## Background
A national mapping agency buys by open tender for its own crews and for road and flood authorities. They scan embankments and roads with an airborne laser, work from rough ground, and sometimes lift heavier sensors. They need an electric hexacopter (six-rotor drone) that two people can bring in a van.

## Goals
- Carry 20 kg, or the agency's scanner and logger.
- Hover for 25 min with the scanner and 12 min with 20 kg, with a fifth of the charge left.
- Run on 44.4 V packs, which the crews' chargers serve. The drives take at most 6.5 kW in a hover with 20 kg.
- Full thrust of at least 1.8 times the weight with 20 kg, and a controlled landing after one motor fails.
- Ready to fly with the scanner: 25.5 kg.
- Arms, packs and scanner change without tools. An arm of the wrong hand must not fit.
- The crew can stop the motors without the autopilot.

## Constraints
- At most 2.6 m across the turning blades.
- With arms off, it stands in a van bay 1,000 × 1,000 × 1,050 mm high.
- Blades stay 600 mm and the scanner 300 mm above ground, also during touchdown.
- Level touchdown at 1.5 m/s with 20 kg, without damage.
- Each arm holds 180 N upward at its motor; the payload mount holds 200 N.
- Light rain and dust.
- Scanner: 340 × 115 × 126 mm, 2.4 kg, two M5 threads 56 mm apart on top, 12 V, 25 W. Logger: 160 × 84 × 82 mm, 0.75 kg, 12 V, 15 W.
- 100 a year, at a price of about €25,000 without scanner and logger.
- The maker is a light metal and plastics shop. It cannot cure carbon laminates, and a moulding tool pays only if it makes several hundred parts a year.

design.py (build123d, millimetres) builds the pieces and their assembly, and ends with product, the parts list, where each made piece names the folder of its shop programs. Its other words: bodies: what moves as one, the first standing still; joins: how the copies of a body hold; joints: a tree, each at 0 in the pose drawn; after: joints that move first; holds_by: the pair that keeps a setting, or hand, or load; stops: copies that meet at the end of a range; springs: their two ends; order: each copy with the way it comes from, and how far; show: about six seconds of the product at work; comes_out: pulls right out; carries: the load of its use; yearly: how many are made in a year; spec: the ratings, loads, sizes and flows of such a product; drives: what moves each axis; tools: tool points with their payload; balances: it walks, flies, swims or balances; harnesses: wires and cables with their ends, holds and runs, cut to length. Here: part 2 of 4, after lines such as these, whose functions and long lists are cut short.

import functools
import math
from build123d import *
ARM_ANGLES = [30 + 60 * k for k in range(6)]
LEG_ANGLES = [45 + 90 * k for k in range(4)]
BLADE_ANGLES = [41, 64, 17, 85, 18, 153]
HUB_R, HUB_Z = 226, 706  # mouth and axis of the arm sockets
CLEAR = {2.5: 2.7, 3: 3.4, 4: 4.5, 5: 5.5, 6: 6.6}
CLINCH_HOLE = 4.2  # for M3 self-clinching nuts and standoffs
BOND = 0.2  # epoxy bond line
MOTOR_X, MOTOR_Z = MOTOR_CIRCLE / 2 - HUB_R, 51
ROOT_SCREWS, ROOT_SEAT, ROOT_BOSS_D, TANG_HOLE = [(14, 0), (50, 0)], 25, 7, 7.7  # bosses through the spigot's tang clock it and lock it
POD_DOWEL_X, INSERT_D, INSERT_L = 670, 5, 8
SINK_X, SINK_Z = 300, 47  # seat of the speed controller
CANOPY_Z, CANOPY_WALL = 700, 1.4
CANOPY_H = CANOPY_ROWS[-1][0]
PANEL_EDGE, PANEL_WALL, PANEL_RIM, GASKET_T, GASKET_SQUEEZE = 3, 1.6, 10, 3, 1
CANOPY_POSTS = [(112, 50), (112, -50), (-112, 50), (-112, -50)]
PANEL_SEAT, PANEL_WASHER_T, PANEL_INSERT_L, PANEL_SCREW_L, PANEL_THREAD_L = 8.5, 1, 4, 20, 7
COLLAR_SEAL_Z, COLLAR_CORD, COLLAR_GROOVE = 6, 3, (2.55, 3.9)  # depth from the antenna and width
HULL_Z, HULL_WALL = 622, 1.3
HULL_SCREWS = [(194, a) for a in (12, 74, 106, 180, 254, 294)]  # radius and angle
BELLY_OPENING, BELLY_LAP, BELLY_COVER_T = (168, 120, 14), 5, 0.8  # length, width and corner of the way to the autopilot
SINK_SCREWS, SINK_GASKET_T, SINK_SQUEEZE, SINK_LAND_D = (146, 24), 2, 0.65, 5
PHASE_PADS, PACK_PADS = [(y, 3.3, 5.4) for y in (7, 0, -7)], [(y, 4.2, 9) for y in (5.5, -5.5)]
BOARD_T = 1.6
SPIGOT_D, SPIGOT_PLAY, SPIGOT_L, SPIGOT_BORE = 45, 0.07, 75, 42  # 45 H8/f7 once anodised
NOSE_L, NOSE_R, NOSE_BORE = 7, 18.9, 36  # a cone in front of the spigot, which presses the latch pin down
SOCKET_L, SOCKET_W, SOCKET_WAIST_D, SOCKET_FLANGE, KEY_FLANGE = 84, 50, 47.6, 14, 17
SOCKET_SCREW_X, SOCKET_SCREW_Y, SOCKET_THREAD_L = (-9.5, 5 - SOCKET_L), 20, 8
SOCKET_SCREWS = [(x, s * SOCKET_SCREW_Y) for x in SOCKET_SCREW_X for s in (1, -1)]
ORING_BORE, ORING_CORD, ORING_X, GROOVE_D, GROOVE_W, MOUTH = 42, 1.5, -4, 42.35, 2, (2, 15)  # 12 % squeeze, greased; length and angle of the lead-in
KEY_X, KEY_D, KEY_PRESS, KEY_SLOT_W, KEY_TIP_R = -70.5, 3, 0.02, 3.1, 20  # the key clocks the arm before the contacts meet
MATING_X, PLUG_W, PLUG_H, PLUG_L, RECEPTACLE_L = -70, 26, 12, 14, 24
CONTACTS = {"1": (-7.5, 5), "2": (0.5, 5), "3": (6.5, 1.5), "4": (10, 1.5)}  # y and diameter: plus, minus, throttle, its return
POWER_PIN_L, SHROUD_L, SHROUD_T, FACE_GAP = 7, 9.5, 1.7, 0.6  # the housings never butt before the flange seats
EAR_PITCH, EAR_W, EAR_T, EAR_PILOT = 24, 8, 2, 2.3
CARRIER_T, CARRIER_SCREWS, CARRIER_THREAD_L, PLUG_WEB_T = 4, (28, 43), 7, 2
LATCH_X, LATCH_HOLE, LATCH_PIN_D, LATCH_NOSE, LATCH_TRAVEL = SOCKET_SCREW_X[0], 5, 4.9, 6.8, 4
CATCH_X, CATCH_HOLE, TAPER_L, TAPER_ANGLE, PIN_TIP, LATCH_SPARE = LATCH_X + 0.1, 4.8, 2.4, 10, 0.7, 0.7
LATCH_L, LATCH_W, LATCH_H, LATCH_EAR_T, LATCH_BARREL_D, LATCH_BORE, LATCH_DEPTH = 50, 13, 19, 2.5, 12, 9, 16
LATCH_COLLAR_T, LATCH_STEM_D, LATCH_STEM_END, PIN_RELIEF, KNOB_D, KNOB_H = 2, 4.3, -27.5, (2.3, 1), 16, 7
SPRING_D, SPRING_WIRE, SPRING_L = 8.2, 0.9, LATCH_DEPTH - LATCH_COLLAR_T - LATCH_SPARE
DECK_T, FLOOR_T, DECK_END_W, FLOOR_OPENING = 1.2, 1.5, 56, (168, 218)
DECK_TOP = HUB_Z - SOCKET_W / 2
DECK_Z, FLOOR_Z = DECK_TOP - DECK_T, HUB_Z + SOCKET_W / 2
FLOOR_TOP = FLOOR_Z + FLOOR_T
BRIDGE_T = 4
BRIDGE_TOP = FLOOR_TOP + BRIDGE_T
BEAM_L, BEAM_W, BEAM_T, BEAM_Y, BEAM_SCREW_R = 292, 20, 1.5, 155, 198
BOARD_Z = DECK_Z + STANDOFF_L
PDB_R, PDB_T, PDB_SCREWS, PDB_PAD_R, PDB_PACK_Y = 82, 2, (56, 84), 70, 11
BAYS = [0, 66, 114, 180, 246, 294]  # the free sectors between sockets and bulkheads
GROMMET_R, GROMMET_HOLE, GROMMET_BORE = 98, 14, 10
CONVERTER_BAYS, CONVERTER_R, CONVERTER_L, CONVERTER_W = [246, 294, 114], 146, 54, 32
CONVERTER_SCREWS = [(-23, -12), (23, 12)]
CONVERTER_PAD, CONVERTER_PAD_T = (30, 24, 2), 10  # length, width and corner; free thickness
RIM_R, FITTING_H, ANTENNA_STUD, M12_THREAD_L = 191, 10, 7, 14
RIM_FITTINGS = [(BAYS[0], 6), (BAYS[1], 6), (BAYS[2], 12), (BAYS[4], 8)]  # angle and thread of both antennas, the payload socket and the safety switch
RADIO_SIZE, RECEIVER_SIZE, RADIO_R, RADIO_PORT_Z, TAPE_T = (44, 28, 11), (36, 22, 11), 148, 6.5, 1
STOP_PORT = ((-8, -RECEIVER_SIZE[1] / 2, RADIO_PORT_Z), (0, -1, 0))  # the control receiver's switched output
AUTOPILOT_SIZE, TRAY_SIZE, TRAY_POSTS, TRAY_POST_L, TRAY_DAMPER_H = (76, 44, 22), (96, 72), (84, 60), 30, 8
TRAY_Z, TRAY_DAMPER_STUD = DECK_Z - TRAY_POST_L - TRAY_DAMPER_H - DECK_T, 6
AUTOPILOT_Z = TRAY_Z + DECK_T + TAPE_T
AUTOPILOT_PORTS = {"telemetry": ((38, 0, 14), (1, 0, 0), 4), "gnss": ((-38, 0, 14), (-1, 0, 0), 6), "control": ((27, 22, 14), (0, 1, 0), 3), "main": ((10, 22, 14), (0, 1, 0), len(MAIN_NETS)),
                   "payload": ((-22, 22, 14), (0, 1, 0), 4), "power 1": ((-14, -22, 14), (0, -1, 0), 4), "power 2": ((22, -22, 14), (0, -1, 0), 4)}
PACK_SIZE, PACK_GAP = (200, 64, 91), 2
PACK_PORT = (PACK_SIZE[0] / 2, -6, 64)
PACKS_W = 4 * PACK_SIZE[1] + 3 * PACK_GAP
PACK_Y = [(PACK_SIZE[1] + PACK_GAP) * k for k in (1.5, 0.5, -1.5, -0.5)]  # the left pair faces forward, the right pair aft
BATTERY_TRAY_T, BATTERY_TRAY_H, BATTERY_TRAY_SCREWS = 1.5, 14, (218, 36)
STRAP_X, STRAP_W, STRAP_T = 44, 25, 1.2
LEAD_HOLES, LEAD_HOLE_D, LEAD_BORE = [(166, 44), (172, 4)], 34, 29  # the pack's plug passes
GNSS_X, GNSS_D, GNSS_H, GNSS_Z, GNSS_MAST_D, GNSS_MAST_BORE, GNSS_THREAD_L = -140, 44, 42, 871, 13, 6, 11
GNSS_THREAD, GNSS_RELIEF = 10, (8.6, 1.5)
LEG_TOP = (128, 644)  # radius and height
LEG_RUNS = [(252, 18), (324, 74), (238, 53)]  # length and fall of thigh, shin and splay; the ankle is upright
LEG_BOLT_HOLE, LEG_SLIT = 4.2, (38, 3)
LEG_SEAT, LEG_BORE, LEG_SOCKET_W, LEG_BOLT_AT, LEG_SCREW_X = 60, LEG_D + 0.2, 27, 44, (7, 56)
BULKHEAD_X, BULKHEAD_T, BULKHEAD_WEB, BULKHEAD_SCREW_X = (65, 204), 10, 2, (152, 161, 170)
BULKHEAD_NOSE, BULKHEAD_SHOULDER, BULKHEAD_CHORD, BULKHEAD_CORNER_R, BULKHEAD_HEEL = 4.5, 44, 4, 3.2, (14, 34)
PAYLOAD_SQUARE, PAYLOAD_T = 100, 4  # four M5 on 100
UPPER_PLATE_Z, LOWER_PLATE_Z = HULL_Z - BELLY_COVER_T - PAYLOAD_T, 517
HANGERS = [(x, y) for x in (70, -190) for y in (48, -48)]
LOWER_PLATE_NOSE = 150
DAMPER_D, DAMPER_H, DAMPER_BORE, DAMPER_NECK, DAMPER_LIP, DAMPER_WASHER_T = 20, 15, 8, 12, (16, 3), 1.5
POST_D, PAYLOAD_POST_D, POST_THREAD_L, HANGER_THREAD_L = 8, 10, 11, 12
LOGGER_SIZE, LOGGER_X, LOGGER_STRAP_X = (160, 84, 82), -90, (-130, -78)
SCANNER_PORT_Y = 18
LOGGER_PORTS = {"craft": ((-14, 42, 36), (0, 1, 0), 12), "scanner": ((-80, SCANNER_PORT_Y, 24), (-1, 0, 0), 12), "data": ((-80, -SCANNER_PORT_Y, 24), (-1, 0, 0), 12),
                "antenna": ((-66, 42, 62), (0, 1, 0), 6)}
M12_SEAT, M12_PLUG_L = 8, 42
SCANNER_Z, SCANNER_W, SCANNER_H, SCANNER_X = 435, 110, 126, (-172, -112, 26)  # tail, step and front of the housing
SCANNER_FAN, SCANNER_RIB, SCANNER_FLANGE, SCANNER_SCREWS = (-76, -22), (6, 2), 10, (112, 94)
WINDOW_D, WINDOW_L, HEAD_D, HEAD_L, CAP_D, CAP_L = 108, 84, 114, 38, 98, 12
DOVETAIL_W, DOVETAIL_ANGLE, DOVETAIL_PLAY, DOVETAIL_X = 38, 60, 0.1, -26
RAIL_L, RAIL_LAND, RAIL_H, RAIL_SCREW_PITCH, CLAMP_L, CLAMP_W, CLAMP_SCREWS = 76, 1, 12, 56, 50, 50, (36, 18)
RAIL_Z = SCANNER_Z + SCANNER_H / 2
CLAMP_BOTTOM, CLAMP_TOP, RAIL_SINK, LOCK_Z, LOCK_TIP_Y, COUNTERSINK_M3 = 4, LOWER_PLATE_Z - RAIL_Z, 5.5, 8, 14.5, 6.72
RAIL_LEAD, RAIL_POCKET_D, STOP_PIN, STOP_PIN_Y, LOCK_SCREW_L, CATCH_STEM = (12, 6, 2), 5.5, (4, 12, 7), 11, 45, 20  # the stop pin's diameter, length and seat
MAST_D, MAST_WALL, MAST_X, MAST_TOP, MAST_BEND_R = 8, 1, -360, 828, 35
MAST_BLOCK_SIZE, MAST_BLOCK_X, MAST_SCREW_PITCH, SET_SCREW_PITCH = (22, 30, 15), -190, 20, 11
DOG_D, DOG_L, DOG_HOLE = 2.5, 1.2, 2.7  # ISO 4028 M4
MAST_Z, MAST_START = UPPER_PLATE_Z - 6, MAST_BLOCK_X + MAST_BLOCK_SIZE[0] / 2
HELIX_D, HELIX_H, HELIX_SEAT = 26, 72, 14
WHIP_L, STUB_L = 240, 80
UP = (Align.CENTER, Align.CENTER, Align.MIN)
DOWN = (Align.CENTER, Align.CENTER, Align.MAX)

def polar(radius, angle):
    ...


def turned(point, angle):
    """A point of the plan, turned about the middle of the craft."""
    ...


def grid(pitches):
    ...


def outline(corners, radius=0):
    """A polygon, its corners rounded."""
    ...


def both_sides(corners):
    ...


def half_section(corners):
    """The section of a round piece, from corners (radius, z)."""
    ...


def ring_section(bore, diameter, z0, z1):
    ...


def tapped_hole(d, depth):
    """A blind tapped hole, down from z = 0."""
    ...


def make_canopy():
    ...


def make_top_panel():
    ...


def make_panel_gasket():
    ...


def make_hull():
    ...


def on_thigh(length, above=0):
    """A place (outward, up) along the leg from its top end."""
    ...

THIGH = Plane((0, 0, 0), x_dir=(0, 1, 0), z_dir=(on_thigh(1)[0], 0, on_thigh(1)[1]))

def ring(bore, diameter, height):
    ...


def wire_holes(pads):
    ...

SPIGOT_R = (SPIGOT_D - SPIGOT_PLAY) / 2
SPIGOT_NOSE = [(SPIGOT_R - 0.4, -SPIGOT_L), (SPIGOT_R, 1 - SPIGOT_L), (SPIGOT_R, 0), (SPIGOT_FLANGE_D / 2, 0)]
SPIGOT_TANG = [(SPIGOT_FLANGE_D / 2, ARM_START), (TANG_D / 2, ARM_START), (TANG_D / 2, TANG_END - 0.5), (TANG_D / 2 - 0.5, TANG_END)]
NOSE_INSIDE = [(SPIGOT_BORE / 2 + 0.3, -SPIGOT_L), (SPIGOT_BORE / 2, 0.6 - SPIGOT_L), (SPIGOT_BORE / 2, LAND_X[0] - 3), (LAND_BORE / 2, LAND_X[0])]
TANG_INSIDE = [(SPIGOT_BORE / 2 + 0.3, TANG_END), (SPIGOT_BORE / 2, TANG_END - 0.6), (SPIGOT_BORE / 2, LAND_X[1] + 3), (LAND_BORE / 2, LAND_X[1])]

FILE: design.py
SOCKET_BORE = [(SPIGOT_D / 2 + MOUTH[0] * math.tan(math.radians(MOUTH[1])), 0), (SPIGOT_D / 2, -MOUTH[0]), (SPIGOT_D / 2, -SOCKET_L)]
PLUG_SEAT, NOSE_X = MATING_X + EAR_T, -SPIGOT_L - NOSE_L
SKIRT_END = PLUG_SEAT + PLUG_WEB_T


def lying_section(corners):
    return outline([(x, radius) for radius, x in corners])


def key_slot():
    with BuildSketch(Plane.XZ) as sketch:
        with Locations((-SPIGOT_L, 0)):
            SlotCenterToCenter(2 * (SPIGOT_L + SKIRT_END), KEY_SLOT_W)
    return sketch.sketch


def make_arm_spigot():
    """Its holes go through both walls: anticlockwise arms have it the other way up."""
    with BuildPart() as spigot:
        revolve(lying_section([*SPIGOT_NOSE, *SPIGOT_TANG, *TANG_INSIDE, *NOSE_INSIDE[::-1]]), Axis.X)
        with BuildSketch(Plane.YZ.offset(ORING_X)):
            Circle(SPIGOT_D)
            Circle(GROOVE_D / 2, mode=Mode.SUBTRACT)
        extrude(amount=GROOVE_W / 2, both=True, mode=Mode.SUBTRACT)
        with Locations((CATCH_X, 0)):
            Hole(CATCH_HOLE / 2)
        with Locations(*ROOT_SCREWS):
            Hole(TANG_HOLE / 2)
        extrude(key_slot(), -SPIGOT_D, mode=Mode.SUBTRACT)
    return spigot.part


def make_arm_socket():
    with BuildPart() as socket:
        with BuildSketch(Plane.YZ):
            Circle(SOCKET_WAIST_D / 2)
        extrude(amount=-SOCKET_L)
        for x, length in ((-SOCKET_FLANGE / 2, SOCKET_FLANGE), (KEY_FLANGE / 2 - SOCKET_L, KEY_FLANGE)):
            with Locations((x, 0)):
                Box(length, SOCKET_W, SOCKET_W)
        revolve(lying_section([(0, 0), *SOCKET_BORE, (0, -SOCKET_L)]), Axis.X, mode=Mode.SUBTRACT)
        with Locations(Rot(0, 0, 0), Rot(180, 0, 0)), Locations(*[(x, y, SOCKET_W / 2) for x, y in SOCKET_SCREWS]):
            add(tapped_hole(4, SOCKET_THREAD_L), mode=Mode.SUBTRACT)
        with Locations(*[Plane((-SOCKET_L, y, z), z_dir=(-1, 0, 0)) for y, z in grid(CARRIER_SCREWS)]):
            add(tapped_hole(3, CARRIER_THREAD_L), mode=Mode.SUBTRACT)
        with Locations((LATCH_X, 0)):
            Hole(LATCH_HOLE / 2)
        with BuildSketch(Plane.XZ):
            with Locations((KEY_X, 0)):
                Circle((KEY_D - KEY_PRESS) / 2)
        extrude(amount=-SOCKET_W, mode=Mode.SUBTRACT)
    return socket.part


def connector_outline(grow=0.0):
    with BuildSketch(Plane.YZ) as sketch:
        RectangleRounded(PLUG_W + 2 * grow, PLUG_H + 2 * grow, 3 + grow)
    return sketch.sketch


def at_ears(diameter):
    with BuildSketch(Plane.YZ) as sketch:
        with GridLocations(0, EAR_PITCH, 1, 2):
            Circle(diameter / 2)
    return sketch.sketch


def connector_ears():
    with BuildSketch(Plane.YZ) as sketch:
        SlotCenterToCenter(EAR_PITCH, EAR_W, rotation=90)
        with GridLocations(0, EAR_PITCH, 1, 2):
            Circle(1.5, mode=Mode.SUBTRACT)
    return sketch.sketch


def make_plug_carrier():
    """The arm's nose cone. Its shoulder stops on the spigot's end, and its rib lies in the key's slot."""
    skirt, cone, rib_x, half = SPIGOT_BORE / 2 - BOND, SPIGOT_R - 0.25, KEY_X + KEY_D / 2 + 0.5, KEY_SLOT_W / 2 + 0.15
    with BuildPart() as carrier:
        revolve(lying_section([(0, PLUG_SEAT), (NOSE_BORE / 2, PLUG_SEAT), (NOSE_BORE / 2, NOSE_X), (NOSE_R, NOSE_X), (cone, -SPIGOT_L), (skirt, -SPIGOT_L),
                               (skirt, SKIRT_END - 0.5), (skirt - 0.5, SKIRT_END), (0, SKIRT_END)]), Axis.X)
        with BuildSketch(Plane.XZ.offset(0.3 - KEY_TIP_R)):  # rib
            add(outline(both_sides([(rib_x, KEY_D / 2), (SKIRT_END, KEY_D / 2)])))
        extrude(amount=KEY_TIP_R - cone)
        with BuildSketch(Plane.XZ.offset(0.3 - KEY_TIP_R)):  # funnel for the key
            add(outline(both_sides([(NOSE_X, 4), (NOSE_X + 5, half), (rib_x, half)])))
        extrude(amount=-5, mode=Mode.SUBTRACT)
        extrude(Pos(PLUG_SEAT, 0) * at_ears(6.5), 8.5)
        extrude(Pos(PLUG_SEAT, 0) * at_ears(EAR_PILOT), PLUG_L, mode=Mode.SUBTRACT)
        extrude(Pos(PLUG_SEAT, 0) * connector_outline(0.2), PLUG_L, mode=Mode.SUBTRACT)
    return carrier.part


def make_receptacle_carrier():
    """Screwed over the inner end of the socket, with a pilot in its bore; x from that end."""
    r = SPIGOT_D / 2 - 0.1
    with BuildPart() as carrier:
        with BuildSketch(Plane.YZ):
            RectangleRounded(SOCKET_W - 2, SOCKET_W - 0.4, 10)
            with Locations(*grid(CARRIER_SCREWS)):
                Circle(CLEAR[3] / 2, mode=Mode.SUBTRACT)
        extrude(amount=-CARRIER_T)
        revolve(lying_section([(r, 0), (r, 1.5), (r - 0.5, 2), (r - 1.6, 2), (r - 1.6, 0)]), Axis.X)
        extrude(at_ears(6.5), -8.5)
        extrude(at_ears(EAR_PILOT), -RECEPTACLE_L, mode=Mode.SUBTRACT)
        extrude(connector_outline(0.2), -RECEPTACLE_L, mode=Mode.SUBTRACT)
    return carrier.part


def contacts(pins, play=0.0):
    with BuildSketch(Plane.YZ) as sketch:
        for y, diameter in map(CONTACTS.get, pins):
            with Locations((y, 0)):
                Circle((diameter + play) / 2)
    return sketch.sketch


def make_arm_plug():
    """Its shroud centres the floating receptacle before the pins enter. The sprung throttle contacts, drawn pressed in, touch only in the last millimetre, where the latch drops in."""
    with BuildPart() as plug:
        extrude(Pos(EAR_T, 0) * connector_outline(SHROUD_T), -SHROUD_L - EAR_T)
        extrude(connector_outline(), PLUG_L)
        extrude(connector_ears(), EAR_T)
        extrude(Pos(FACE_GAP, 0) * connector_outline(0.1), -SHROUD_L - FACE_GAP, mode=Mode.SUBTRACT)
        chamfer(plug.faces().sort_by(Axis.X)[0].inner_wires()[0].edges(), 1)
        extrude(Pos(FACE_GAP, 0) * contacts("12"), -POWER_PIN_L - FACE_GAP)
        chamfer(plug.edges(Select.LAST).group_by(Axis.X)[0], 0.6)
        extrude(contacts("34"), FACE_GAP)
    return plug.part


def make_arm_receptacle():
    with BuildPart() as receptacle:
        extrude(connector_outline(), -RECEPTACLE_L)
        chamfer(receptacle.edges().group_by(Axis.X)[-1], 0.8)
        extrude(Pos(-SOCKET_L - MATING_X, 0) * connector_ears(), EAR_T)
        extrude(contacts("12", 0.04), -POWER_PIN_L - 1, mode=Mode.SUBTRACT)
    return receptacle.part


def latch_flange():
    with BuildSketch() as sketch:
        RectangleRounded(LATCH_W, LATCH_L, 4)
    return sketch.sketch


def make_latch_body():
    with BuildPart() as body:
        extrude(latch_flange(), -LATCH_EAR_T)
        Cylinder(LATCH_BARREL_D / 2, LATCH_H, align=DOWN)
        Hole(LATCH_BORE / 2, LATCH_DEPTH)
        Hole(LATCH_STEM_D / 2 + 0.1)
        with GridLocations(0, 2 * SOCKET_SCREW_Y, 1, 2):
            Hole(CLEAR[4] / 2)
    return body.part


LATCH_STOP, KNOB_Z = LATCH_TRAVEL + LATCH_SPARE - LATCH_DEPTH, -LATCH_H - 2
CATCH_NOSE = CLAMP_W / 2 - LOCK_TIP_Y + LATCH_SPARE


def pin_nose(length):
    r = LATCH_PIN_D / 2 - TAPER_L * math.tan(math.radians(TAPER_ANGLE))
    return [(r - PIN_TIP, length), (r, length - PIN_TIP), (LATCH_PIN_D / 2, length - PIN_TIP - TAPER_L), (LATCH_PIN_D / 2, 0), (LATCH_BORE / 2 - 0.2, 0)]


def pin_stem(longer):
    knob, end = KNOB_Z - longer, LATCH_STEM_END - longer
    return [(LATCH_BORE / 2 - 0.2, -LATCH_COLLAR_T), (3, -LATCH_COLLAR_T), (3, LATCH_STOP), (LATCH_STEM_D / 2, LATCH_STOP), (LATCH_STEM_D / 2, knob), (1.5, knob), (1.5, end + 0.4), (1.1, end)]


def sprung_pin(nose, longer):
    with BuildPart() as pin:
        revolve(half_section([(0, nose), *pin_nose(nose), *pin_stem(longer), (0, LATCH_STEM_END - longer)]), Axis.Z)
        revolve(ring_section(PIN_RELIEF[0], 4, KNOB_Z - longer - PIN_RELIEF[1], KNOB_Z - longer), Axis.Z, mode=Mode.SUBTRACT)
    return pin.part


def make_latch_pin():
    return sprung_pin(LATCH_NOSE, 0)


def make_catch_pin():
    """The scanner's safety catch; its stem brings the knob out from under the plate."""
    return sprung_pin(CATCH_NOSE, CATCH_STEM)


KNOB_PROFILE = [(3.5, 0), (3.5, -2), (KNOB_D / 2 - 0.5, -3), (KNOB_D / 2, -3.5), (KNOB_D / 2, -KNOB_H)]


def make_latch_knob():
    with BuildPart() as knob:
        revolve(half_section([(1.5, 0), *KNOB_PROFILE, (1.5, -KNOB_H)]), Axis.Z)
    return knob.part


def make_latch_spring():
    return ring(SPRING_D - 2 * SPRING_WIRE, SPRING_D, SPRING_L)


def o_ring(bore, cord):
    with BuildPart() as seal:
        Torus((bore + cord) / 2, cord / 2)
    return seal.part


# ================================================================ Centre frame
def in_bay(angle, x, y=0):
    return turned((x, y), angle)


def leg_side(angle):
    """The side of a leg that faces away from the nearest arm."""
    return 1 if angle - 15 in ARM_ANGLES else -1


DECK_SOCKET_HOLES = [in_bay(a, HUB_R + x, y) for a in ARM_ANGLES for x, y in SOCKET_SCREWS]
LEG_HOLES = [in_bay(a, LEG_TOP[0] + x) for a in LEG_ANGLES for x in LEG_SCREW_X]
BULKHEAD_HOLES = [in_bay(a, x) for a in LEG_ANGLES for x in BULKHEAD_SCREW_X]
BRIDGE_HOLES = both_sides([in_bay(ARM_ANGLES[0], HUB_R + x, y) for x, y in SOCKET_SCREWS[2:]])
BRIDGE_SCREWS = [turned(place, a) for a in (0, 180) for place in BRIDGE_HOLES]
BEAM_HOLES = [*[in_bay(ARM_ANGLES[1], HUB_R + x, y) for x, y in SOCKET_SCREWS[2:]], *[polar(BEAM_SCREW_R, a) for a in LEG_ANGLES[:2]]]
BEAM_SCREWS = [turned(place, a) for a in (0, 180) for place in BEAM_HOLES]
FLOOR_SCREWS = [place for place in DECK_SOCKET_HOLES if all(math.dist(place, other) > 1 for other in BRIDGE_SCREWS + BEAM_SCREWS)] + BULKHEAD_HOLES
CONVERTER_HOLES = [in_bay(a, CONVERTER_R + x, y) for a in CONVERTER_BAYS for x, y in CONVERTER_SCREWS]
HULL_HOLES = [polar(*place) for place in HULL_SCREWS]
BATTERY_LEAD_HOLES = [turned(place, a) for a in (0, 180) for place in LEAD_HOLES]


def deck_outline():
    """What both decks share: the outline, the sockets' screws and a window along each socket."""
    with BuildSketch() as sketch:
        add(outline([in_bay(a, HUB_R - 0.5, s * DECK_END_W / 2) for a in ARM_ANGLES for s in (-1, 1)], 6))
        with Locations(*DECK_SOCKET_HOLES):
            Circle(CLEAR[4] / 2, mode=Mode.SUBTRACT)
        with PolarLocations(HUB_R - SOCKET_L / 2 - 1, 6, ARM_ANGLES[0]):
            RectangleRounded(50, 40, 10, mode=Mode.SUBTRACT)
    return sketch.sketch


def make_avionics_deck():
    with BuildPart() as deck:
        with BuildSketch():
            add(deck_outline())
            Circle(36, mode=Mode.SUBTRACT)
            with PolarLocations(110, 6, ARM_ANGLES[0]):
                RectangleRounded(48, 32, 10, mode=Mode.SUBTRACT)
            with Locations((-158, 0)):
                RectangleRounded(48, 76, 12, mode=Mode.SUBTRACT)
            with Locations(*LEG_HOLES, *grid((PAYLOAD_SQUARE,) * 2), *[polar(HUB_R + LATCH_X, a) for a in ARM_ANGLES]):
                Circle(CLEAR[5] / 2, mode=Mode.SUBTRACT)
            with Locations(*grid(TRAY_POSTS)):
                Circle(CLEAR[3] / 2, mode=Mode.SUBTRACT)
            with Locations(*grid(PDB_SCREWS), *CONVERTER_HOLES, *HULL_HOLES):
                Circle(CLINCH_HOLE / 2, mode=Mode.SUBTRACT)
            with Locations(*[polar(GROMMET_R, a) for a in BAYS]):
                Circle(GROMMET_HOLE / 2, mode=Mode.SUBTRACT)
            for angle, thread in RIM_FITTINGS:
                with Locations(polar(RIM_R, angle)):
                    Circle(thread / 2 + 0.25, mode=Mode.SUBTRACT)
        extrude(amount=DECK_T)
    return deck.part


def strap_slots(places, width):
    with BuildSketch() as sketch:
        with Locations(*[(x, s * (width / 2 + 1.5)) for x in places for s in (1, -1)]):
            SlotCenterToCenter(STRAP_W, 3)
    return sketch.sketch


def make_battery_floor():
    with BuildPart() as floor:
        with BuildSketch():
            add(deck_outline())
            RectangleRounded(*FLOOR_OPENING, 40, mode=Mode.SUBTRACT)  # what is left is a ring, which the arms' thrust squeezes
            add(strap_slots((STRAP_X, -STRAP_X), PACKS_W), mode=Mode.SUBTRACT)
            with Locations(*BATTERY_LEAD_HOLES):
                Circle(LEAD_HOLE_D / 2, mode=Mode.SUBTRACT)
            with Locations(*grid(BATTERY_TRAY_SCREWS)):
                Circle(CLINCH_HOLE / 2, mode=Mode.SUBTRACT)
            with Locations(*CANOPY_POSTS, *BULKHEAD_HOLES, *[polar(BEAM_SCREW_R, a) for a in LEG_ANGLES]):
                Circle(CLEAR[4] / 2, mode=Mode.SUBTRACT)
            with Locations((GNSS_X, 0)):
                Circle(GNSS_THREAD / 2 + 0.25, mode=Mode.SUBTRACT)
        extrude(amount=FLOOR_T)
    return floor.part


POST_R, LEG_SCREW_R = PAYLOAD_SQUARE / math.sqrt(2), [LEG_TOP[0] + x for x in LEG_SCREW_X]
BULKHEAD_SLOPE = [(PDB_R + 4, 14), (LEG_SCREW_R[0] - 6, BULKHEAD_SHOULDER)]


def bulkhead_side():
    """Its nose reaches under the distribution board to a payload post; two shoulders take the leg socket's bolts, and its tail a side beam."""
    (nose, back), inner, outer, tail = BULKHEAD_X, LEG_SCREW_R[0] + 8, LEG_SCREW_R[1] - 8, BEAM_SCREW_R - 5
    hollows = [(tail, BULKHEAD_SHOULDER), (outer, BULKHEAD_SHOULDER), (inner, BULKHEAD_SHOULDER), (BULKHEAD_SLOPE[0][0], BULKHEAD_NOSE)]
    with BuildSketch() as sketch:
        add(outline([(nose, 0), (back - BULKHEAD_HEEL[0], 0), (back, BULKHEAD_HEEL[1]), (back, SOCKET_W), (tail, SOCKET_W), *hollows[:2], (outer, SOCKET_W), (inner, SOCKET_W), hollows[2],
                     *BULKHEAD_SLOPE[::-1], hollows[3], (nose, BULKHEAD_NOSE)]))
        fillet([sketch.vertices().sort_by_distance(corner)[0] for corner in hollows], BULKHEAD_CORNER_R)
    return Plane.XZ * sketch.sketch


def bulkhead_pockets():
    (x0, z0), (x1, z1) = BULKHEAD_SLOPE
    inner, outer, low, high = LEG_SCREW_R[0] + 5, LEG_SCREW_R[1] - 5, BULKHEAD_CHORD, SOCKET_W - 12
    with BuildSketch() as sketch:
        add(outline([(x0 + 2, low), (x1, low), (x1, z1 - low), (x0 + 2, z0 - 3)], BULKHEAD_CORNER_R))
        add(outline([(inner, low), (outer, low), (outer, high), (inner, high)], BULKHEAD_CORNER_R))
    return Plane.XZ * sketch.sketch


def make_bulkhead():
    """Carries a leg and a corner of the payload into both decks."""
    with BuildPart() as bulkhead:
        extrude(bulkhead_side(), BULKHEAD_T / 2, both=True)
        extrude(Pos(0, BULKHEAD_T / 2) * bulkhead_pockets(), BULKHEAD_T - BULKHEAD_WEB, dir=(0, -1, 0), mode=Mode.SUBTRACT)
        with Locations(*[(x, 0) for x in (POST_R, *LEG_SCREW_R)]):
            Hole(CLEAR[5] / 2)
        with Locations(*[(x, 0, SOCKET_W) for x in (*BULKHEAD_SCREW_X, BEAM_SCREW_R)]):
            add(tapped_hole(4, SOCKET_THREAD_L), mode=Mode.SUBTRACT)
    return bulkhead.part


def make_post_bridge():
    """Lies across two arm sockets and carries two canopy posts; the rear one carries the satellite mast too."""
    (x0, y0), (x1, y1), (post_x, post_y) = *BRIDGE_HOLES[:2], CANOPY_POSTS[0]
    with BuildPart() as bridge:
        with BuildSketch():
            add(outline(both_sides([(9 - GNSS_X, 12), (x1 + 7, y1 + 3), (x0 + 3, y0 + 10), (x0 - 10, y0 + 3), (post_x - 7, post_y - 6), (post_x + 12, post_y - 20)]), 4))
            with Locations(*BRIDGE_HOLES, *CANOPY_POSTS[:2]):
                Circle(CLEAR[4] / 2, mode=Mode.SUBTRACT)
            with Locations((-GNSS_X, 0)):
                Circle(GNSS_THREAD / 2 + 0.25, mode=Mode.SUBTRACT)
        extrude(amount=BRIDGE_T)
    return bridge.part


def make_side_beam():
    """An angle that takes a side arm's lift from its socket to the bulkheads before and behind it; y inward from its corner."""
    with BuildPart() as beam:
        extrude(Plane.YZ * outline([(0, 0), (BEAM_W, 0), (BEAM_W, BEAM_T), (BEAM_T, BEAM_T), (BEAM_T, BEAM_W), (0, BEAM_W)]), BEAM_L / 2, both=True)
        with Locations(*[(x, BEAM_Y - y) for x, y in BEAM_HOLES]):
            Hole(CLEAR[4] / 2)
    return beam.part


def leg_socket_side():
    half, top = LEG_SOCKET_W / 2, DECK_Z - LEG_TOP[1]
    heel, toe, brow, nape = on_thigh(-3, -half), on_thigh(LEG_SEAT, -half), on_thigh(LEG_SEAT, half), on_thigh(-3, half)
    back = lambda x: (x, nape[1] + (x - nape[0]) * (brow[1] - nape[1]) / (brow[0] - nape[0]))
    gap = (LEG_SCREW_X[0] + 5, LEG_SCREW_X[1] - 5)
    with BuildSketch() as sketch:
        add(outline([heel, toe, brow, (brow[0], top), (nape[0], top), nape]))
        add(outline([back(gap[0]), back(gap[1]), (gap[1], top + 10), (gap[0], top + 10)], 6.5), mode=Mode.SUBTRACT)
    return sketch.sketch


def leg_slit():
    """Lets the cross bolt draw the socket shut on the tube."""
    with BuildSketch(Plane.XY.rotated((0, LEG_RUNS[0][1], 0))) as sketch:
        with Locations((LEG_SEAT, 0)):
            SlotOverall(2 * LEG_SLIT[0], LEG_SLIT[1])
    return sketch.sketch


def make_leg_socket():
    with BuildPart() as socket:
        extrude(Plane.XZ * leg_socket_side(), LEG_SOCKET_W / 2, both=True)
        with Locations(THIGH.offset(LEG_SEAT)):
            CounterSinkHole(LEG_BORE / 2, LEG_BORE / 2 + 0.5, LEG_SEAT, 90)
        with Locations(Plane.XZ), Locations(on_thigh(LEG_BOLT_AT)):
            Hole(LEG_BOLT_HOLE / 2)
        extrude(leg_slit(), -LEG_SOCKET_W, mode=Mode.SUBTRACT)
        with Locations(*[(x, 0, DECK_Z - LEG_TOP[1]) for x in LEG_SCREW_X]):
            add(tapped_hole(5, POST_THREAD_L), mode=Mode.SUBTRACT)
    return socket.part


def post(diameter, length, thread, depth=POST_THREAD_L):
    """A round pillar, tapped at both ends."""
    with BuildPart() as pillar:
        Cylinder(diameter / 2, length, align=UP)
        chamfer(pillar.edges().filter_by(GeomType.CIRCLE), 0.3)
        with Locations(Pos(0, 0, length), Rot(180, 0, 0)):
            add(tapped_hole(thread, depth), mode=Mode.SUBTRACT)
    return pillar.part


CANOPY_POST_L = CANOPY_Z + CANOPY_H - CANOPY_WALL - BRIDGE_TOP
PAYLOAD_POST_L = DECK_Z - HULL_Z
HANGER_SHOULDER = UPPER_PLATE_Z - DAMPER_LIP[1] - LOWER_PLATE_Z - PAYLOAD_T
HANGER_L = UPPER_PLATE_Z + DAMPER_H - LOWER_PLATE_Z
HANGER_STEM = [(DAMPER_BORE / 2 - 0.4, HANGER_L), (DAMPER_BORE / 2, HANGER_L - 1), (DAMPER_BORE / 2, HANGER_SHOULDER), (PAYLOAD_POST_D / 2, HANGER_SHOULDER)]


def make_canopy_post():
    return post(POST_D, CANOPY_POST_L, 4)


def make_payload_post():
    return post(PAYLOAD_POST_D, PAYLOAD_POST_L, 5)


def make_hanger():
    """Its stem passes up through a damper to a washer, so that the payload presses on the rubber and cannot fall if that tears."""
    with BuildPart() as hanger:
        revolve(half_section([(0, HANGER_L), *HANGER_STEM, (PAYLOAD_POST_D / 2, 0.3), (PAYLOAD_POST_D / 2 - 0.3, 0), (0, 0)]), Axis.Z)
        for end, size in ((Pos(0, 0, HANGER_L), 5), (Rot(180, 0, 0), 6)):
            with Locations(end):
                add(tapped_hole(size, HANGER_THREAD_L), mode=Mode.SUBTRACT)
    return hanger.part


GNSS_MAST_L = GNSS_Z - BRIDGE_TOP


def make_gnss_mast():
    """Hollow for the receiver's lead, with M10 x 1 at each end."""
    r, relief_r = GNSS_THREAD / 2, GNSS_RELIEF[0] / 2
    end = [(GNSS_MAST_D / 2, 0), (relief_r, 0), (relief_r, GNSS_RELIEF[1]), (r, GNSS_RELIEF[1]), (r, GNSS_THREAD_L - 0.6), (r - 0.6, GNSS_THREAD_L), (GNSS_MAST_BORE / 2, GNSS_THREAD_L)]
    with BuildPart() as mast:
        revolve(half_section([*[(r, GNSS_MAST_L + z) for r, z in end], *[(r, -z) for r, z in end[::-1]]]), Axis.Z)
    return mast.part

def make_battery_tray():
    length, width = PACK_SIZE[0] + 1, PACKS_W + 1
    with BuildPart() as tray:
        with BuildSketch():
            RectangleRounded(length + 4, width + 4, 2)
        extrude(amount=BATTERY_TRAY_H)
        with Locations((0, 0, BATTERY_TRAY_T)):
            Box(length, width, BATTERY_TRAY_H, align=UP, mode=Mode.SUBTRACT)
        chamfer(tray.faces().sort_by(Axis.Z)[-1].inner_wires()[0].edges(), 1)
        with BuildSketch():  # ears
            RectangleRounded(BATTERY_TRAY_SCREWS[0] + 12, BATTERY_TRAY_SCREWS[1] + 14, 5)
        extrude(amount=BATTERY_TRAY_T)
        with BuildSketch():  # a window under each pack; the tray covers every edge of the floor
            with Locations(*[(0, y) for y in PACK_Y]):
                RectangleRounded(FLOOR_OPENING[0] - 14, PACK_SIZE[1] - 10, 6)
            RectangleRounded(FLOOR_OPENING[0] - 12, FLOOR_OPENING[1] - 12, 34, mode=Mode.INTERSECT)
        extrude(amount=BATTERY_TRAY_T, mode=Mode.SUBTRACT)
        with GridLocations(0, PACK_SIZE[1] + PACK_GAP, 1, 3):  # dividers
            Box(length, PACK_GAP - 0.5, BATTERY_TRAY_H - 2, align=UP)
        with GridLocations(2 * STRAP_X, PACKS_W + 6, 2, 2):  # gaps for the straps
            Box(STRAP_W + 4, 6, BATTERY_TRAY_H, align=UP, mode=Mode.SUBTRACT)
        with Locations(*grid(BATTERY_TRAY_SCREWS)):
            Hole(CLEAR[3] / 2)
    return tray.part


def make_autopilot_tray():
    with BuildPart() as tray:
        with BuildSketch():
            RectangleRounded(*TRAY_SIZE, 6)
            with Locations(*grid(TRAY_POSTS)):
                Circle(CLEAR[3] / 2, mode=Mode.SUBTRACT)
            with GridLocations(0, TRAY_POSTS[1] - 4, 1, 2):
                SlotOverall(64, 8, mode=Mode.SUBTRACT)
        extrude(amount=DECK_T)
    return tray.part


def make_distribution_board():
    with BuildPart() as board:
        with BuildSketch():
            Circle(PDB_R)
            with Locations(*grid(PDB_SCREWS)):
                Circle(1.6, mode=Mode.SUBTRACT)
            with GridLocations(2 * PDB_PAD_R, 2 * PDB_PACK_Y, 2, 2):
                add(wire_holes(PACK_PADS), mode=Mode.SUBTRACT)
        extrude(amount=PDB_T)
    return board.part


def converter_board():
    with BuildPart() as board:
        with BuildSketch():
            RectangleRounded(CONVERTER_L, CONVERTER_W, 2)
            with Locations(*CONVERTER_SCREWS):
                Circle(1.6, mode=Mode.SUBTRACT)
        extrude(amount=BOARD_T)
    return board.part


def make_avionics_converter():
    return converter_board()


def make_payload_converter():
    return converter_board()


def make_converter_pad():
    """A soft gap filler of 2 W/m K and 30 Shore 00, which leads the payload converter's heat into the deck"""
    with BuildPart() as pad:
        with BuildSketch():
            RectangleRounded(*CONVERTER_PAD)
        extrude(amount=CONVERTER_PAD_T)
    return pad.part


# ================================================================ Payload frame
def payload_outline(nose, hanger_hole):
    tail, half = HANGERS[-1][0] - 12, PAYLOAD_SQUARE / 2 + 10
    with BuildSketch() as sketch:
        add(outline(both_sides([(nose, half), (tail, half)]), 12))
        with Locations(*HANGERS):
            Circle(hanger_hole / 2, mode=Mode.SUBTRACT)
        with Locations(*grid((PAYLOAD_SQUARE,) * 2)):  # the frame's four screws above, the way for their key below
            Circle(CLEAR[5] / 2, mode=Mode.SUBTRACT)
    return sketch.sketch


def make_upper_payload_plate():
    with BuildPart() as plate:
        with BuildSketch():
            add(payload_outline(HANGERS[0][0] + 12, DAMPER_NECK))
            for window in ([(62, 42), (-36, 32)], [(-64, 18), (-172, 42)]):  # the rails widen toward the rear posts
                add(outline(both_sides(window), 14), mode=Mode.SUBTRACT)
            with Locations((MAST_BLOCK_X, 0)), GridLocations(0, MAST_SCREW_PITCH, 1, 2):
                Circle(CLEAR[4] / 2, mode=Mode.SUBTRACT)
        extrude(amount=PAYLOAD_T)
    return plate.part


def make_belly_cover():  # lies on the payload frame round the front dampers, so that its four screws open the avionics bay
    length, width, corner = BELLY_OPENING
    with BuildPart() as cover:
        with BuildSketch():
            RectangleRounded(length + 2 * BELLY_LAP, width + 2 * BELLY_LAP, corner + BELLY_LAP)
            for places, d in ((grid((PAYLOAD_SQUARE,) * 2), CLEAR[5]), (HANGERS[:2], DAMPER_D + 0.6)):
                with Locations(*places):
                    Circle(d / 2, mode=Mode.SUBTRACT)
        extrude(amount=BELLY_COVER_T)
    return cover.part


def make_lower_payload_plate():
    with BuildPart() as plate:
        with BuildSketch():
            add(payload_outline(LOWER_PLATE_NOSE, CLEAR[6]))
            with Locations((-126, 0)):  # windows
                RectangleRounded(120, 64, 16, mode=Mode.SUBTRACT)
            with Locations((76, 0)):
                RectangleRounded(120, 68, 16, mode=Mode.SUBTRACT)
            add(strap_slots(LOGGER_STRAP_X, LOGGER_SIZE[1]), mode=Mode.SUBTRACT)
        extrude(amount=PAYLOAD_T)
        with Locations((DOVETAIL_X, 0, PAYLOAD_T)), Locations(*grid(CLAMP_SCREWS)):
            CounterSinkHole(CLEAR[3] / 2, COUNTERSINK_M3 / 2, counter_sink_angle=90)
    return plate.part


def dovetail_half_width(z):
    return DOVETAIL_W / 2 - (RAIL_H - z) / math.tan(math.radians(DOVETAIL_ANGLE))


RAIL_HALF_W, STOP_PIN_AT = dovetail_half_width(RAIL_H - RAIL_LAND), (-(CLAMP_L + STOP_PIN[0]) / 2, STOP_PIN_Y)


def rail_plan():
    """Pointed in front, where it finds the clamp and presses the catch aside."""
    return outline(both_sides([(RAIL_L / 2, RAIL_HALF_W - RAIL_LEAD[1]), (RAIL_L / 2 - RAIL_LEAD[0], RAIL_HALF_W), (-RAIL_L / 2, RAIL_HALF_W)]))


def make_dovetail_rail():  # 38 mm dovetail
    side = [(dovetail_half_width(0), 0), (RAIL_HALF_W, RAIL_H - RAIL_LAND), (RAIL_HALF_W, RAIL_H)]
    with BuildPart() as rail:
        extrude(Plane.YZ * outline([*side, *[(-y, z) for y, z in side[::-1]]]), RAIL_L / 2, both=True)
        extrude(rail_plan(), RAIL_H, mode=Mode.INTERSECT)
        chamfer(rail.faces().sort_by(Axis.X)[-1].edges().sort_by(Axis.Z)[-1], RAIL_LEAD[2])
        with Locations((0, 0, RAIL_H)), GridLocations(RAIL_SCREW_PITCH, 0, 2, 1):
            CounterBoreHole(CLEAR[5] / 2, 5, RAIL_SINK)
        with Locations((*STOP_PIN_AT, RAIL_H)):  # the pin stops on the clamp at the lock position, and refuses a reversed rail
            Hole((STOP_PIN[0] - KEY_PRESS) / 2)
        with Locations(*[Plane((0, s * DOVETAIL_W / 2, LOCK_Z), z_dir=(0, s, 0)) for s in (1, -1)]):  # pockets for the thumb screw and the catch
            Hole(RAIL_POCKET_D / 2, DOVETAIL_W / 2 - LOCK_TIP_Y)
    return rail.part


def make_dovetail_clamp():  # z from the rail's foot
    roof = RAIL_H + DOVETAIL_PLAY
    side = [(dovetail_half_width(z) + DOVETAIL_PLAY, z) for z in (CLAMP_BOTTOM, roof)]
    with BuildPart() as clamp:
        with Locations((0, 0, CLAMP_BOTTOM)):
            Box(CLAMP_L, CLAMP_W, CLAMP_TOP - CLAMP_BOTTOM, align=UP)
        extrude(Plane.YZ * outline([*side, *[(-y, z) for y, z in side[::-1]]]), CLAMP_L, both=True, mode=Mode.SUBTRACT)
        with Locations(*grid(CLAMP_SCREWS)):
            Hole(1.5)
        with Locations(Plane.ZX.offset(CLAMP_W / 2)), Locations((LOCK_Z, 0)):
            Hole(2.5, CLAMP_W / 2)
        with Locations(Plane.XZ.offset(CLAMP_W / 2)), Locations((0, LOCK_Z)):  # safety catch
            Hole(LATCH_HOLE / 2, CLAMP_W / 2)
            with GridLocations(2 * SOCKET_SCREW_Y, 0, 2, 1):
                Hole(2, CLAMP_W / 2)
    return clamp.part


def make_tail_mast():
    with BuildPart() as mast:
        with BuildLine(Plane.XZ) as path:
            FilletPolyline((0, 0), (MAST_X - MAST_START, 0), (MAST_X - MAST_START, MAST_TOP - MAST_Z), radius=MAST_BEND_R)
        with BuildSketch(Plane.YZ):
            Circle(MAST_D / 2)
            Circle(MAST_D / 2 - MAST_WALL, mode=Mode.SUBTRACT)
        sweep(path=path.line)
        with Locations((MAST_BLOCK_X - MAST_START, 0)), GridLocations(SET_SCREW_PITCH, 0, 2, 1):  # the set screws' dogs keep it from swinging into the rotors
            Cylinder(DOG_HOLE / 2, MAST_D, align=DOWN, mode=Mode.SUBTRACT)
    return mast.part


def make_mast_block():  # z from the plate that it hangs on
    drop = UPPER_PLATE_Z - MAST_Z
    with BuildPart() as block:
        Box(*MAST_BLOCK_SIZE, align=DOWN)
        with Locations(Plane.YZ), Locations((0, -drop)):
            Hole(MAST_D / 2 + 0.05)
        with GridLocations(0, MAST_SCREW_PITCH, 1, 2):
            Hole(2)
        with Locations((0, 0, -MAST_BLOCK_SIZE[2])), GridLocations(SET_SCREW_PITCH, 0, 2, 1):
            Hole(2, MAST_BLOCK_SIZE[2] - drop)
    return block.part


# ================================================================ Bought: scanner, logger and antennas
def make_scanner_housing():
    tail, step, front = SCANNER_X
    with BuildPart() as housing:
        with BuildSketch(Plane.YZ.offset(step)) as main:
            Rectangle(SCANNER_W, SCANNER_H)
            chamfer(main.vertices(), 9)
        extrude(amount=front - step)
        with BuildSketch(Plane.YZ.offset(step)):  # neck to the inertial unit
            RectangleRounded(SCANNER_W - 20, SCANNER_H - 44, 4)
        extrude(amount=-8)
        with BuildSketch(Plane.YZ.offset(tail)):
            RectangleRounded(SCANNER_W - 6, SCANNER_H - 30, 7)
        extrude(amount=step - tail - 8)
        for s in (1, -1):
            with BuildSketch(Plane.XZ.offset(s * SCANNER_W / 2)):  # front flange, and two ribs that run to its corners
                with Locations((front - SCANNER_FLANGE / 2, 0)):
                    Rectangle(SCANNER_FLANGE, SCANNER_H - 20)
                for start, end in ((12, 40), (-6, -40)):
                    SlotArc(Edge.make_line((SCANNER_FAN[0] + 30, SCANNER_FAN[1] + start), (front - SCANNER_FLANGE / 2, end)), SCANNER_RIB[0])
                with Locations(((step + front - SCANNER_FLANGE) / 2, 0)), Locations(*grid(SCANNER_SCREWS)):  # heads of the cover's screws
                    Circle(3.5)
                    RegularPolygon(1.5, 6, major_radius=False, mode=Mode.SUBTRACT)
            extrude(amount=s * SCANNER_RIB[1])
        with BuildSketch(Plane.XZ.offset(SCANNER_W / 2)):  # fan ring
            with Locations(SCANNER_FAN):
                Circle(24)
                Circle(15, mode=Mode.SUBTRACT)
        extrude(amount=-5, mode=Mode.SUBTRACT)
        with BuildSketch(Plane.YZ.offset(tail)):  # M12 sockets for supply and Ethernet
            with GridLocations(2 * SCANNER_PORT_Y, 0, 2, 1):
                Circle(6)
        extrude(amount=-M12_SEAT)
        with Locations((DOVETAIL_X, 0, SCANNER_H / 2)), GridLocations(RAIL_SCREW_PITCH, 0, 2, 1):
            Hole(2.5, 12)
    return housing.part


def make_scanner_window():
    with BuildPart() as window:
        Cylinder(WINDOW_D / 2, WINDOW_L, align=UP)
    return window.part


def make_scanner_head():
    with BuildPart() as head:
        Cylinder(HEAD_D / 2, HEAD_L, align=UP)
        chamfer(head.edges().filter_by(GeomType.CIRCLE), 3)
    return head.part


def make_scanner_cap():
    with BuildPart() as cap:
        Cylinder(CAP_D / 2, CAP_L, align=UP)
        fillet(cap.edges().sort_by(Axis.Z)[-1], 5)
        with Locations((0, 0, CAP_L)):
            Hole(CAP_D / 2 - 20, 4)
    return cap.part


def strap_loop(width, z0, z1):
    """A hook-and-loop strap closed round what is width wide, with its overlap on top."""
    with BuildPart() as strap:
        with BuildSketch(Plane.YZ):
            with Locations((0, (z0 + z1) / 2)):
                RectangleRounded(width + 2 * STRAP_T, z1 - z0 + 2 * STRAP_T, STRAP_T)
                Rectangle(width, z1 - z0, mode=Mode.SUBTRACT)
            with Locations((0, z1 + 1.5 * STRAP_T)):
                Rectangle(60, STRAP_T)
        extrude(amount=STRAP_W / 2, both=True)
    return strap.part


def make_logger_strap():
    return strap_loop(LOGGER_SIZE[1], -PAYLOAD_T, LOGGER_SIZE[2])


def make_gnss_receiver():
    with BuildPart() as receiver:
        Cylinder(GNSS_D / 2, GNSS_H, align=UP)
        fillet(receiver.edges().sort_by(Axis.Z)[-1], 10)
        Hole(5, GNSS_THREAD_L + 2)  # M10 x 1 for the mast
    return receiver.part


def make_helix_antenna():
    with BuildPart() as antenna:
        revolve(half_section([(0, 0), (MAST_D, 0), (HELIX_D / 2 + 1, 12), (HELIX_D / 2 + 1, 24), (HELIX_D / 2, 25), (HELIX_D / 2 - 1, HELIX_H), (0, HELIX_H)]), Axis.Z)
        fillet(antenna.edges().sort_by(Axis.Z)[-1], 5)
        Hole(MAST_D / 2 + 0.1, HELIX_SEAT)
    return antenna.part


def case(size, sockets=(), radius=3):
    """A cased unit on z = 0. A socket is its mouth, the way out, and its width, height and depth."""
    with BuildPart() as unit:
        with BuildSketch():
            RectangleRounded(size[0], size[1], radius)
        extrude(amount=size[2])
        chamfer(unit.edges().group_by(Axis.Z)[-1], radius / 3)
        for mouth, out, (width, height, depth) in sockets:
            with Locations(Plane(mouth, x_dir=(-out[1], out[0], 0), z_dir=out)):
                Box(width, height, 2 * depth, mode=Mode.SUBTRACT)
    return unit.part


def gh_socket(pins):
    """Opening of a JST GH socket."""
    return 1.25 * pins + 1.8, 4.6, 3.5


def make_logger():
    with BuildPart() as logger:
        add(case(LOGGER_SIZE, radius=6))
        for mouth, out, diameter in LOGGER_PORTS.values():  # M12 and SMA sockets
            with Locations(Plane(mouth, z_dir=out)):
                Cylinder(diameter / 2, M12_SEAT, align=UP)
    return logger.part


def make_m12_plug():
    with BuildPart() as plug:
        revolve(half_section([(6, 0), (7.5, 0), (7.5, 14), (6.5, 14), (6.5, 30), (4.5, M12_PLUG_L), (0, M12_PLUG_L), (0, M12_SEAT), (6, M12_SEAT)]), Axis.Z)
    return plug.part


def antenna(length):
    """A whip that hangs under z = 0 on an M6 x 0.75 stud."""
    with BuildPart() as whip:
        revolve(half_section([(0, ANTENNA_STUD), (3, ANTENNA_STUD), (3, 0), (5.5, 0), (5.5, -26), (3.5, -36), (2.5, 2 - length), (1.5, -length), (0, -length)]), Axis.Z)
    return whip.part


def make_telemetry_antenna():
    return antenna(WHIP_L)


# ================================================================ Bought: supply and avionics, all
def make_control_antenna():
    return antenna(STUB_L)


def make_battery_pack():
    with BuildPart() as pack:
        add(case(PACK_SIZE, [(PACK_PORT, (1, 0, 0), (25.4, 12.4, 14.5))]))  # AS150 socket
        with Locations(Plane(PACK_PORT, x_dir=(0, 1, 0), z_dir=(1, 0, 0))), GridLocations(12.5, 0, 2, 1):  # its live contacts lie inside insulating noses
            Cylinder(4.8, 15, align=DOWN)
            Hole(3.5, 13)
    return pack.part


def make_battery_strap():
    return strap_loop(PACKS_W, -FLOOR_T - BATTERY_TRAY_T, PACK_SIZE[2])


def make_autopilot():
    return case(AUTOPILOT_SIZE, [(mouth, out, gh_socket(pins)) for mouth, out, pins in AUTOPILOT_PORTS.values()])


def make_telemetry_radio():
    return case(RADIO_SIZE, [((-RADIO_SIZE[0] / 2, 0, RADIO_PORT_Z), (-1, 0, 0), gh_socket(4))])


def make_control_receiver():
    return case(RECEIVER_SIZE, [((-RECEIVER_SIZE[0] / 2, 0, RADIO_PORT_Z), (-1, 0, 0), gh_socket(3)), (*STOP_PORT, gh_socket(2))])


def make_safety_switch():
    with BuildPart() as switch:
        revolve(half_section([(0, FITTING_H), (6, FITTING_H), (6, 0), (4, 0), (4, -7), (2.8, -7), (2.8, -10), (0, -10)]), Axis.Z)
    return switch.part


def make_payload_socket():
    with BuildPart() as socket:
        revolve(half_section([(0, FITTING_H), (6.5, FITTING_H), (6.5, 3), (9, 3), (9, 0), (6, 0), (6, -M12_THREAD_L), (0, -M12_THREAD_L)]), Axis.Z)
    return socket.part


def make_payload_damper():
    """A cushion on z = 0, with a neck through the plate and a rebound lip under it."""
    with BuildPart() as mount:
        Cylinder(DAMPER_D / 2, DAMPER_H, align=UP)
        Cylinder(DAMPER_NECK / 2, PAYLOAD_T, align=DOWN)
        with Locations((0, 0, -PAYLOAD_T)):
            Cone(DAMPER_NECK / 2 - 0.2, DAMPER_LIP[0] / 2, DAMPER_LIP[1], align=DOWN)
        Hole(DAMPER_BORE / 2)
    return mount.part


def make_tray_damper():
    """Four carry the autopilot and its tray at 25 Hz, about half the shafts' speed in a hover."""
    with BuildPart() as bobbin:
        Cylinder(4, TRAY_DAMPER_H, align=UP)
        with Locations((0, 0, TRAY_DAMPER_H / 2)):
            Cylinder(1.5, TRAY_DAMPER_H + 2 * TRAY_DAMPER_STUD)
            Torus(7.5, 4.5, mode=Mode.SUBTRACT)
    return bobbin.part


def grommet(hole, bore, sheet):
    with BuildPart() as part:
        revolve(ring_section(bore, hole + 4, -1.5, sheet + 1.5), Axis.Z)
        chamfer(part.edges().filter_by(GeomType.CIRCLE), 0.6)
        revolve(ring_section(hole, hole + 6, 0, sheet), Axis.Z, mode=Mode.SUBTRACT)
    return part.part


def make_mounting_pad():
    with BuildPart() as pad:
        Box(32, 20, TAPE_T, align=UP)
    return pad.part


# ================================================================ Standard parts
BUTTON_HEADS = {2.5: (4.7, 1.5, 1.5), 3: (5.7, 1.65, 2), 4: (7.6, 2.2, 2.5), 5: (9.5, 2.75, 3), 6: (10.5, 3.3, 4)}  # ISO 7380: diameter, height, key
CAP_HEADS = {3: (5.5, 3, 2.5), 4: (7, 4, 3), 5: (8.5, 5, 4)}  # ISO 4762
PAN_HEADS = {2.9: (5.5, 2.4, 2), 3.5: (6.6, 2.9, 2.5)}  # screws for plastics


def screw(d, length, head, key, tip=(0.38, 0.12)):
    """head: its profile from the shank to the top; tip: its radius and length, in diameters."""
    top = head[-1][1]
    with BuildPart() as part:
        revolve(half_section([(0, -length), (tip[0] * d, -length), (d / 2, tip[1] * d - length), *head, (0, top)]), Axis.Z)
        with BuildSketch(Plane.XY.offset(top)):
            RegularPolygon(key / 2, 6, major_radius=False)
        extrude(amount=-key / 2, mode=Mode.SUBTRACT)
    return part.part


@functools.cache
def button_screw(d, length):
    across, high, key = BUTTON_HEADS[d]
    return screw(d, length, [(d / 2, 0), (across / 2, 0), (across / 2, 0.15 * high), (0.45 * across, 0.4 * high), (0.22 * across, high)], key)


@functools.cache
def cap_screw(d, length):
    across, high, key = CAP_HEADS[d]
    return screw(d, length, [(d / 2, 0), (across / 2, 0), (across / 2, 0.9 * high), (0.45 * across, high)], key)


@functools.cache
def tapping_screw(d, length):
    across, high, key = PAN_HEADS[d]
    return screw(d, length, [(d / 2, 0), (across / 2, 0), (across / 2, 0.6 * high), (across / 3, high)], key, (0.1, 0.8))


def thumb_screw(d, length, across, waist=0):
    """A fluted head on a collar; a captive one is waisted for a length under it."""
    shank = [(0.38 * d, -waist), (0.38 * d, 0)] if waist else []
    with BuildPart() as part:
        revolve(half_section([(0, -length), (0.38 * d, -length), (d / 2, 0.12 * d - length), (d / 2, -waist), *shank, (5, 0), (5, 4), (across / 2, 4), (across / 2, 10.2), (across / 2 - 0.8, 11), (0, 11)]), Axis.Z)
        with PolarLocations(across / 2 + 0.6, 12):
            Hole(1.2)
    return part.part


def make_clamp_screw():
    return screw(3, 10, [(1.5, 1.5 - COUNTERSINK_M3 / 2), (COUNTERSINK_M3 / 2, 0)], 2)


def make_set_screw():
    with BuildPart() as part:
        add(screw(4, 6 - DOG_L, [(2, 0)], 2))
        with Locations((0, 0, -6)):
            Cylinder(DOG_D / 2, DOG_L, align=UP)
    return part.part


@functools.cache
def nut(d, flats, height, collar=0.0):
    with BuildPart() as part:
        with BuildSketch():
            RegularPolygon(flats / 2, 6, major_radius=False)
        extrude(amount=height)
        if collar:
            Cylinder(0.45 * flats, height + collar, align=UP)
        Hole(d / 2)
    return part.part


def make_clinch_nut():
    with BuildPart() as part:
        Cylinder(3.15, 1.5, align=UP)
        Cylinder(CLINCH_HOLE / 2, 0.9, align=DOWN)
        Hole(1.5)
    return part.part


def dowel(d, length):
    with BuildPart() as pin:
        Cylinder(d / 2, length, align=UP)
        chamfer(pin.edges().filter_by(GeomType.CIRCLE), 0.3)
    return pin.part


def heat_set_insert(length):
    with BuildPart() as insert:
        Cylinder(INSERT_D / 2, length, align=DOWN)
        Hole(2)
    return insert.part


# ================================================================ Places
FLIP, OUTWARD = Rot(180, 0, 0), Rot(0, 90, 0)
ARMS = [Rot(0, 0, angle) * Pos(HUB_R, 0, HUB_Z) for angle in ARM_ANGLES]
KEYED = [arm * Rot(180 * (k % 2), 0, 0) for k, arm in enumerate(ARMS)]  # anticlockwise arms have their key on the other side
LATCHES = [arm * Pos(LATCH_X, 0, DECK_Z - HUB_Z) for arm in ARMS]
MOTORS = [arm * Pos(MOTOR_X, 0, MOTOR_Z) for arm in ARMS]
ROTORS = [motor * Rot(0, 0, blade - angle) for motor, blade, angle in zip(MOTORS, BLADE_ANGLES, ARM_ANGLES)]
SINKS = [arm * Pos(SINK_X, 0, SINK_Z - SINK_GASKET_T + SINK_SQUEEZE) for arm in ARMS]
LEGS = [Rot(0, 0, angle) * Pos(LEG_TOP[0], 0, LEG_TOP[1]) for angle in LEG_ANGLES]
LEG_BOLTS = [leg * Pos(THIGH.offset(LEG_BOLT_AT).origin) * Rot(-90 * leg_side(angle), 0, 0) for leg, angle in zip(LEGS, LEG_ANGLES)]
BULKHEADS = [Rot(0, 0, angle) * Pos(0, 0, DECK_TOP) for angle in LEG_ANGLES]
CONVERTERS = [Rot(0, 0, angle) * Pos(CONVERTER_R, 0, BOARD_Z) for angle in CONVERTER_BAYS]
RADIOS = [Rot(0, 0, angle) * Pos(RADIO_R, 0, DECK_TOP + TAPE_T) for angle in BAYS[:2]]
WHIP, STUB, BELLY_SOCKET, SWITCH = [Rot(0, 0, angle) * Pos(RIM_R, 0, DECK_Z) for angle, _ in RIM_FITTINGS]
PACK_Z = FLOOR_TOP + BATTERY_TRAY_T
PACKS = [Pos(0, y, PACK_Z) * Rot(0, 0, 180 * (y < 0)) for y in PACK_Y]
AUTOPILOT, SCANNER, RAIL = Pos(0, 0, AUTOPILOT_Z), Pos(0, 0, SCANNER_Z), Pos(DOVETAIL_X, 0, RAIL_Z)
LOGGER, MAST_BLOCK = Pos(LOGGER_X, 0, LOWER_PLATE_Z + PAYLOAD_T), Pos(MAST_BLOCK_X, 0, UPPER_PLATE_Z)
ON_LOGGER = {port: LOGGER * Plane(mouth, z_dir=out).location for port, (mouth, out, _) in LOGGER_PORTS.items()}
ON_SCANNER = [SCANNER * Pos(SCANNER_X[0], s * SCANNER_PORT_Y, 0) * Rot(0, -90, 0) for s in (1, -1)]
M12_PLUGS = [BELLY_SOCKET * Pos(0, 0, DECK_T - M12_THREAD_L + M12_SEAT) * FLIP, ON_LOGGER["craft"], ON_LOGGER["scanner"], ON_SCANNER[0]]
DATA_PLUGS = [ON_LOGGER["data"], ON_SCANNER[1]]
CATCH = RAIL * Plane((0, -CLAMP_W / 2, LOCK_Z), x_dir=(0, 0, 1), z_dir=(0, 1, 0)).location
DAMPER_TOP = UPPER_PLATE_Z + PAYLOAD_T + DAMPER_H
PANEL_Z = CANOPY_Z + CANOPY_H + GASKET_T - GASKET_SQUEEZE


def each(places, *shifts_and_piece):
    """A copy of the piece at each place."""
    *shifts, piece = shifts_and_piece
    return [functools.reduce(lambda a, b: a * b, shifts, place) * piece for place in places]


def pattern(points, z, places=(Pos(),)):
    return [place * Pos(x, y, z) for place in places for x, y in points]


if __name__ == "__main__":
    assembly = Compound(children=[
        Pos(0, 0, DECK_Z) * make_avionics_deck(),  # Avionics deck-1
        Pos(0, 0, FLOOR_Z) * make_battery_floor(),  # Battery floor-1
        *each(BULKHEADS, make_bulkhead()),  # Bulkhead
        *each([Rot(0, 0, 0), Rot(0, 0, 180)], Pos(0, 0, FLOOR_TOP), make_post_bridge()),  # Post bridge
        *each(pattern(BRIDGE_SCREWS, BRIDGE_TOP), button_screw(4, 12)),  # Bridge screw
        *each([Rot(0, 0, 0), Rot(0, 0, 180)], Pos(0, -BEAM_Y, FLOOR_TOP), make_side_beam()),  # Side beam
        *each(pattern(BEAM_SCREWS, FLOOR_TOP + BEAM_T), button_screw(4, 10)),  # Beam screw
        Pos(0, 0, CANOPY_Z) * make_canopy(),  # Canopy-1
        Pos(0, 0, CANOPY_Z + CANOPY_H) * make_panel_gasket(),  # Panel gasket-1
        Pos(0, 0, PANEL_Z) * make_top_panel(),  # Top panel-1
        Pos(GNSS_X, 0, PANEL_Z + COLLAR_SEAL_Z) * o_ring(GNSS_D, COLLAR_CORD),  # Collar O-ring-1
        *each(pattern(CANOPY_POSTS, PANEL_Z + PANEL_SEAT), ring(4.3, 12, PANEL_WASHER_T)),  # Sealing washer
        *each(pattern(CANOPY_POSTS, PANEL_Z + PANEL_SEAT), heat_set_insert(PANEL_INSERT_L)),  # Panel insert
        *each(pattern(CANOPY_POSTS, PANEL_Z + PANEL_SEAT + PANEL_WASHER_T), thumb_screw(4, PANEL_SCREW_L, 16, PANEL_SCREW_L - PANEL_THREAD_L)),  # Panel screw
        *each(pattern(CANOPY_POSTS, BRIDGE_TOP), make_canopy_post()),  # Canopy post
        *each(pattern(CANOPY_POSTS, FLOOR_Z), FLIP, button_screw(4, 12)),  # Canopy post screw
        Pos(0, 0, HULL_Z) * make_hull(),  # Hull-1
        *each(pattern(HULL_HOLES, DECK_TOP), make_clinch_nut()),  # Hull nut
        *each(pattern(HULL_HOLES, DECK_Z - HULL_WALL), FLIP, button_screw(3, 6)),  # Hull screw

        *each(KEYED, make_arm_socket()),  # Arm socket
        *each(KEYED, Pos(KEY_X, KEY_TIP_R, 0), Rot(-90, 0, 0), dowel(KEY_D, 6)),  # Key pin
        *each(pattern(FLOOR_SCREWS, FLOOR_TOP), button_screw(4, 8)),  # Floor screw
        *each(pattern(SOCKET_SCREWS[2:], DECK_Z - HUB_Z, ARMS), FLIP, button_screw(4, 8)),  # Deck screw
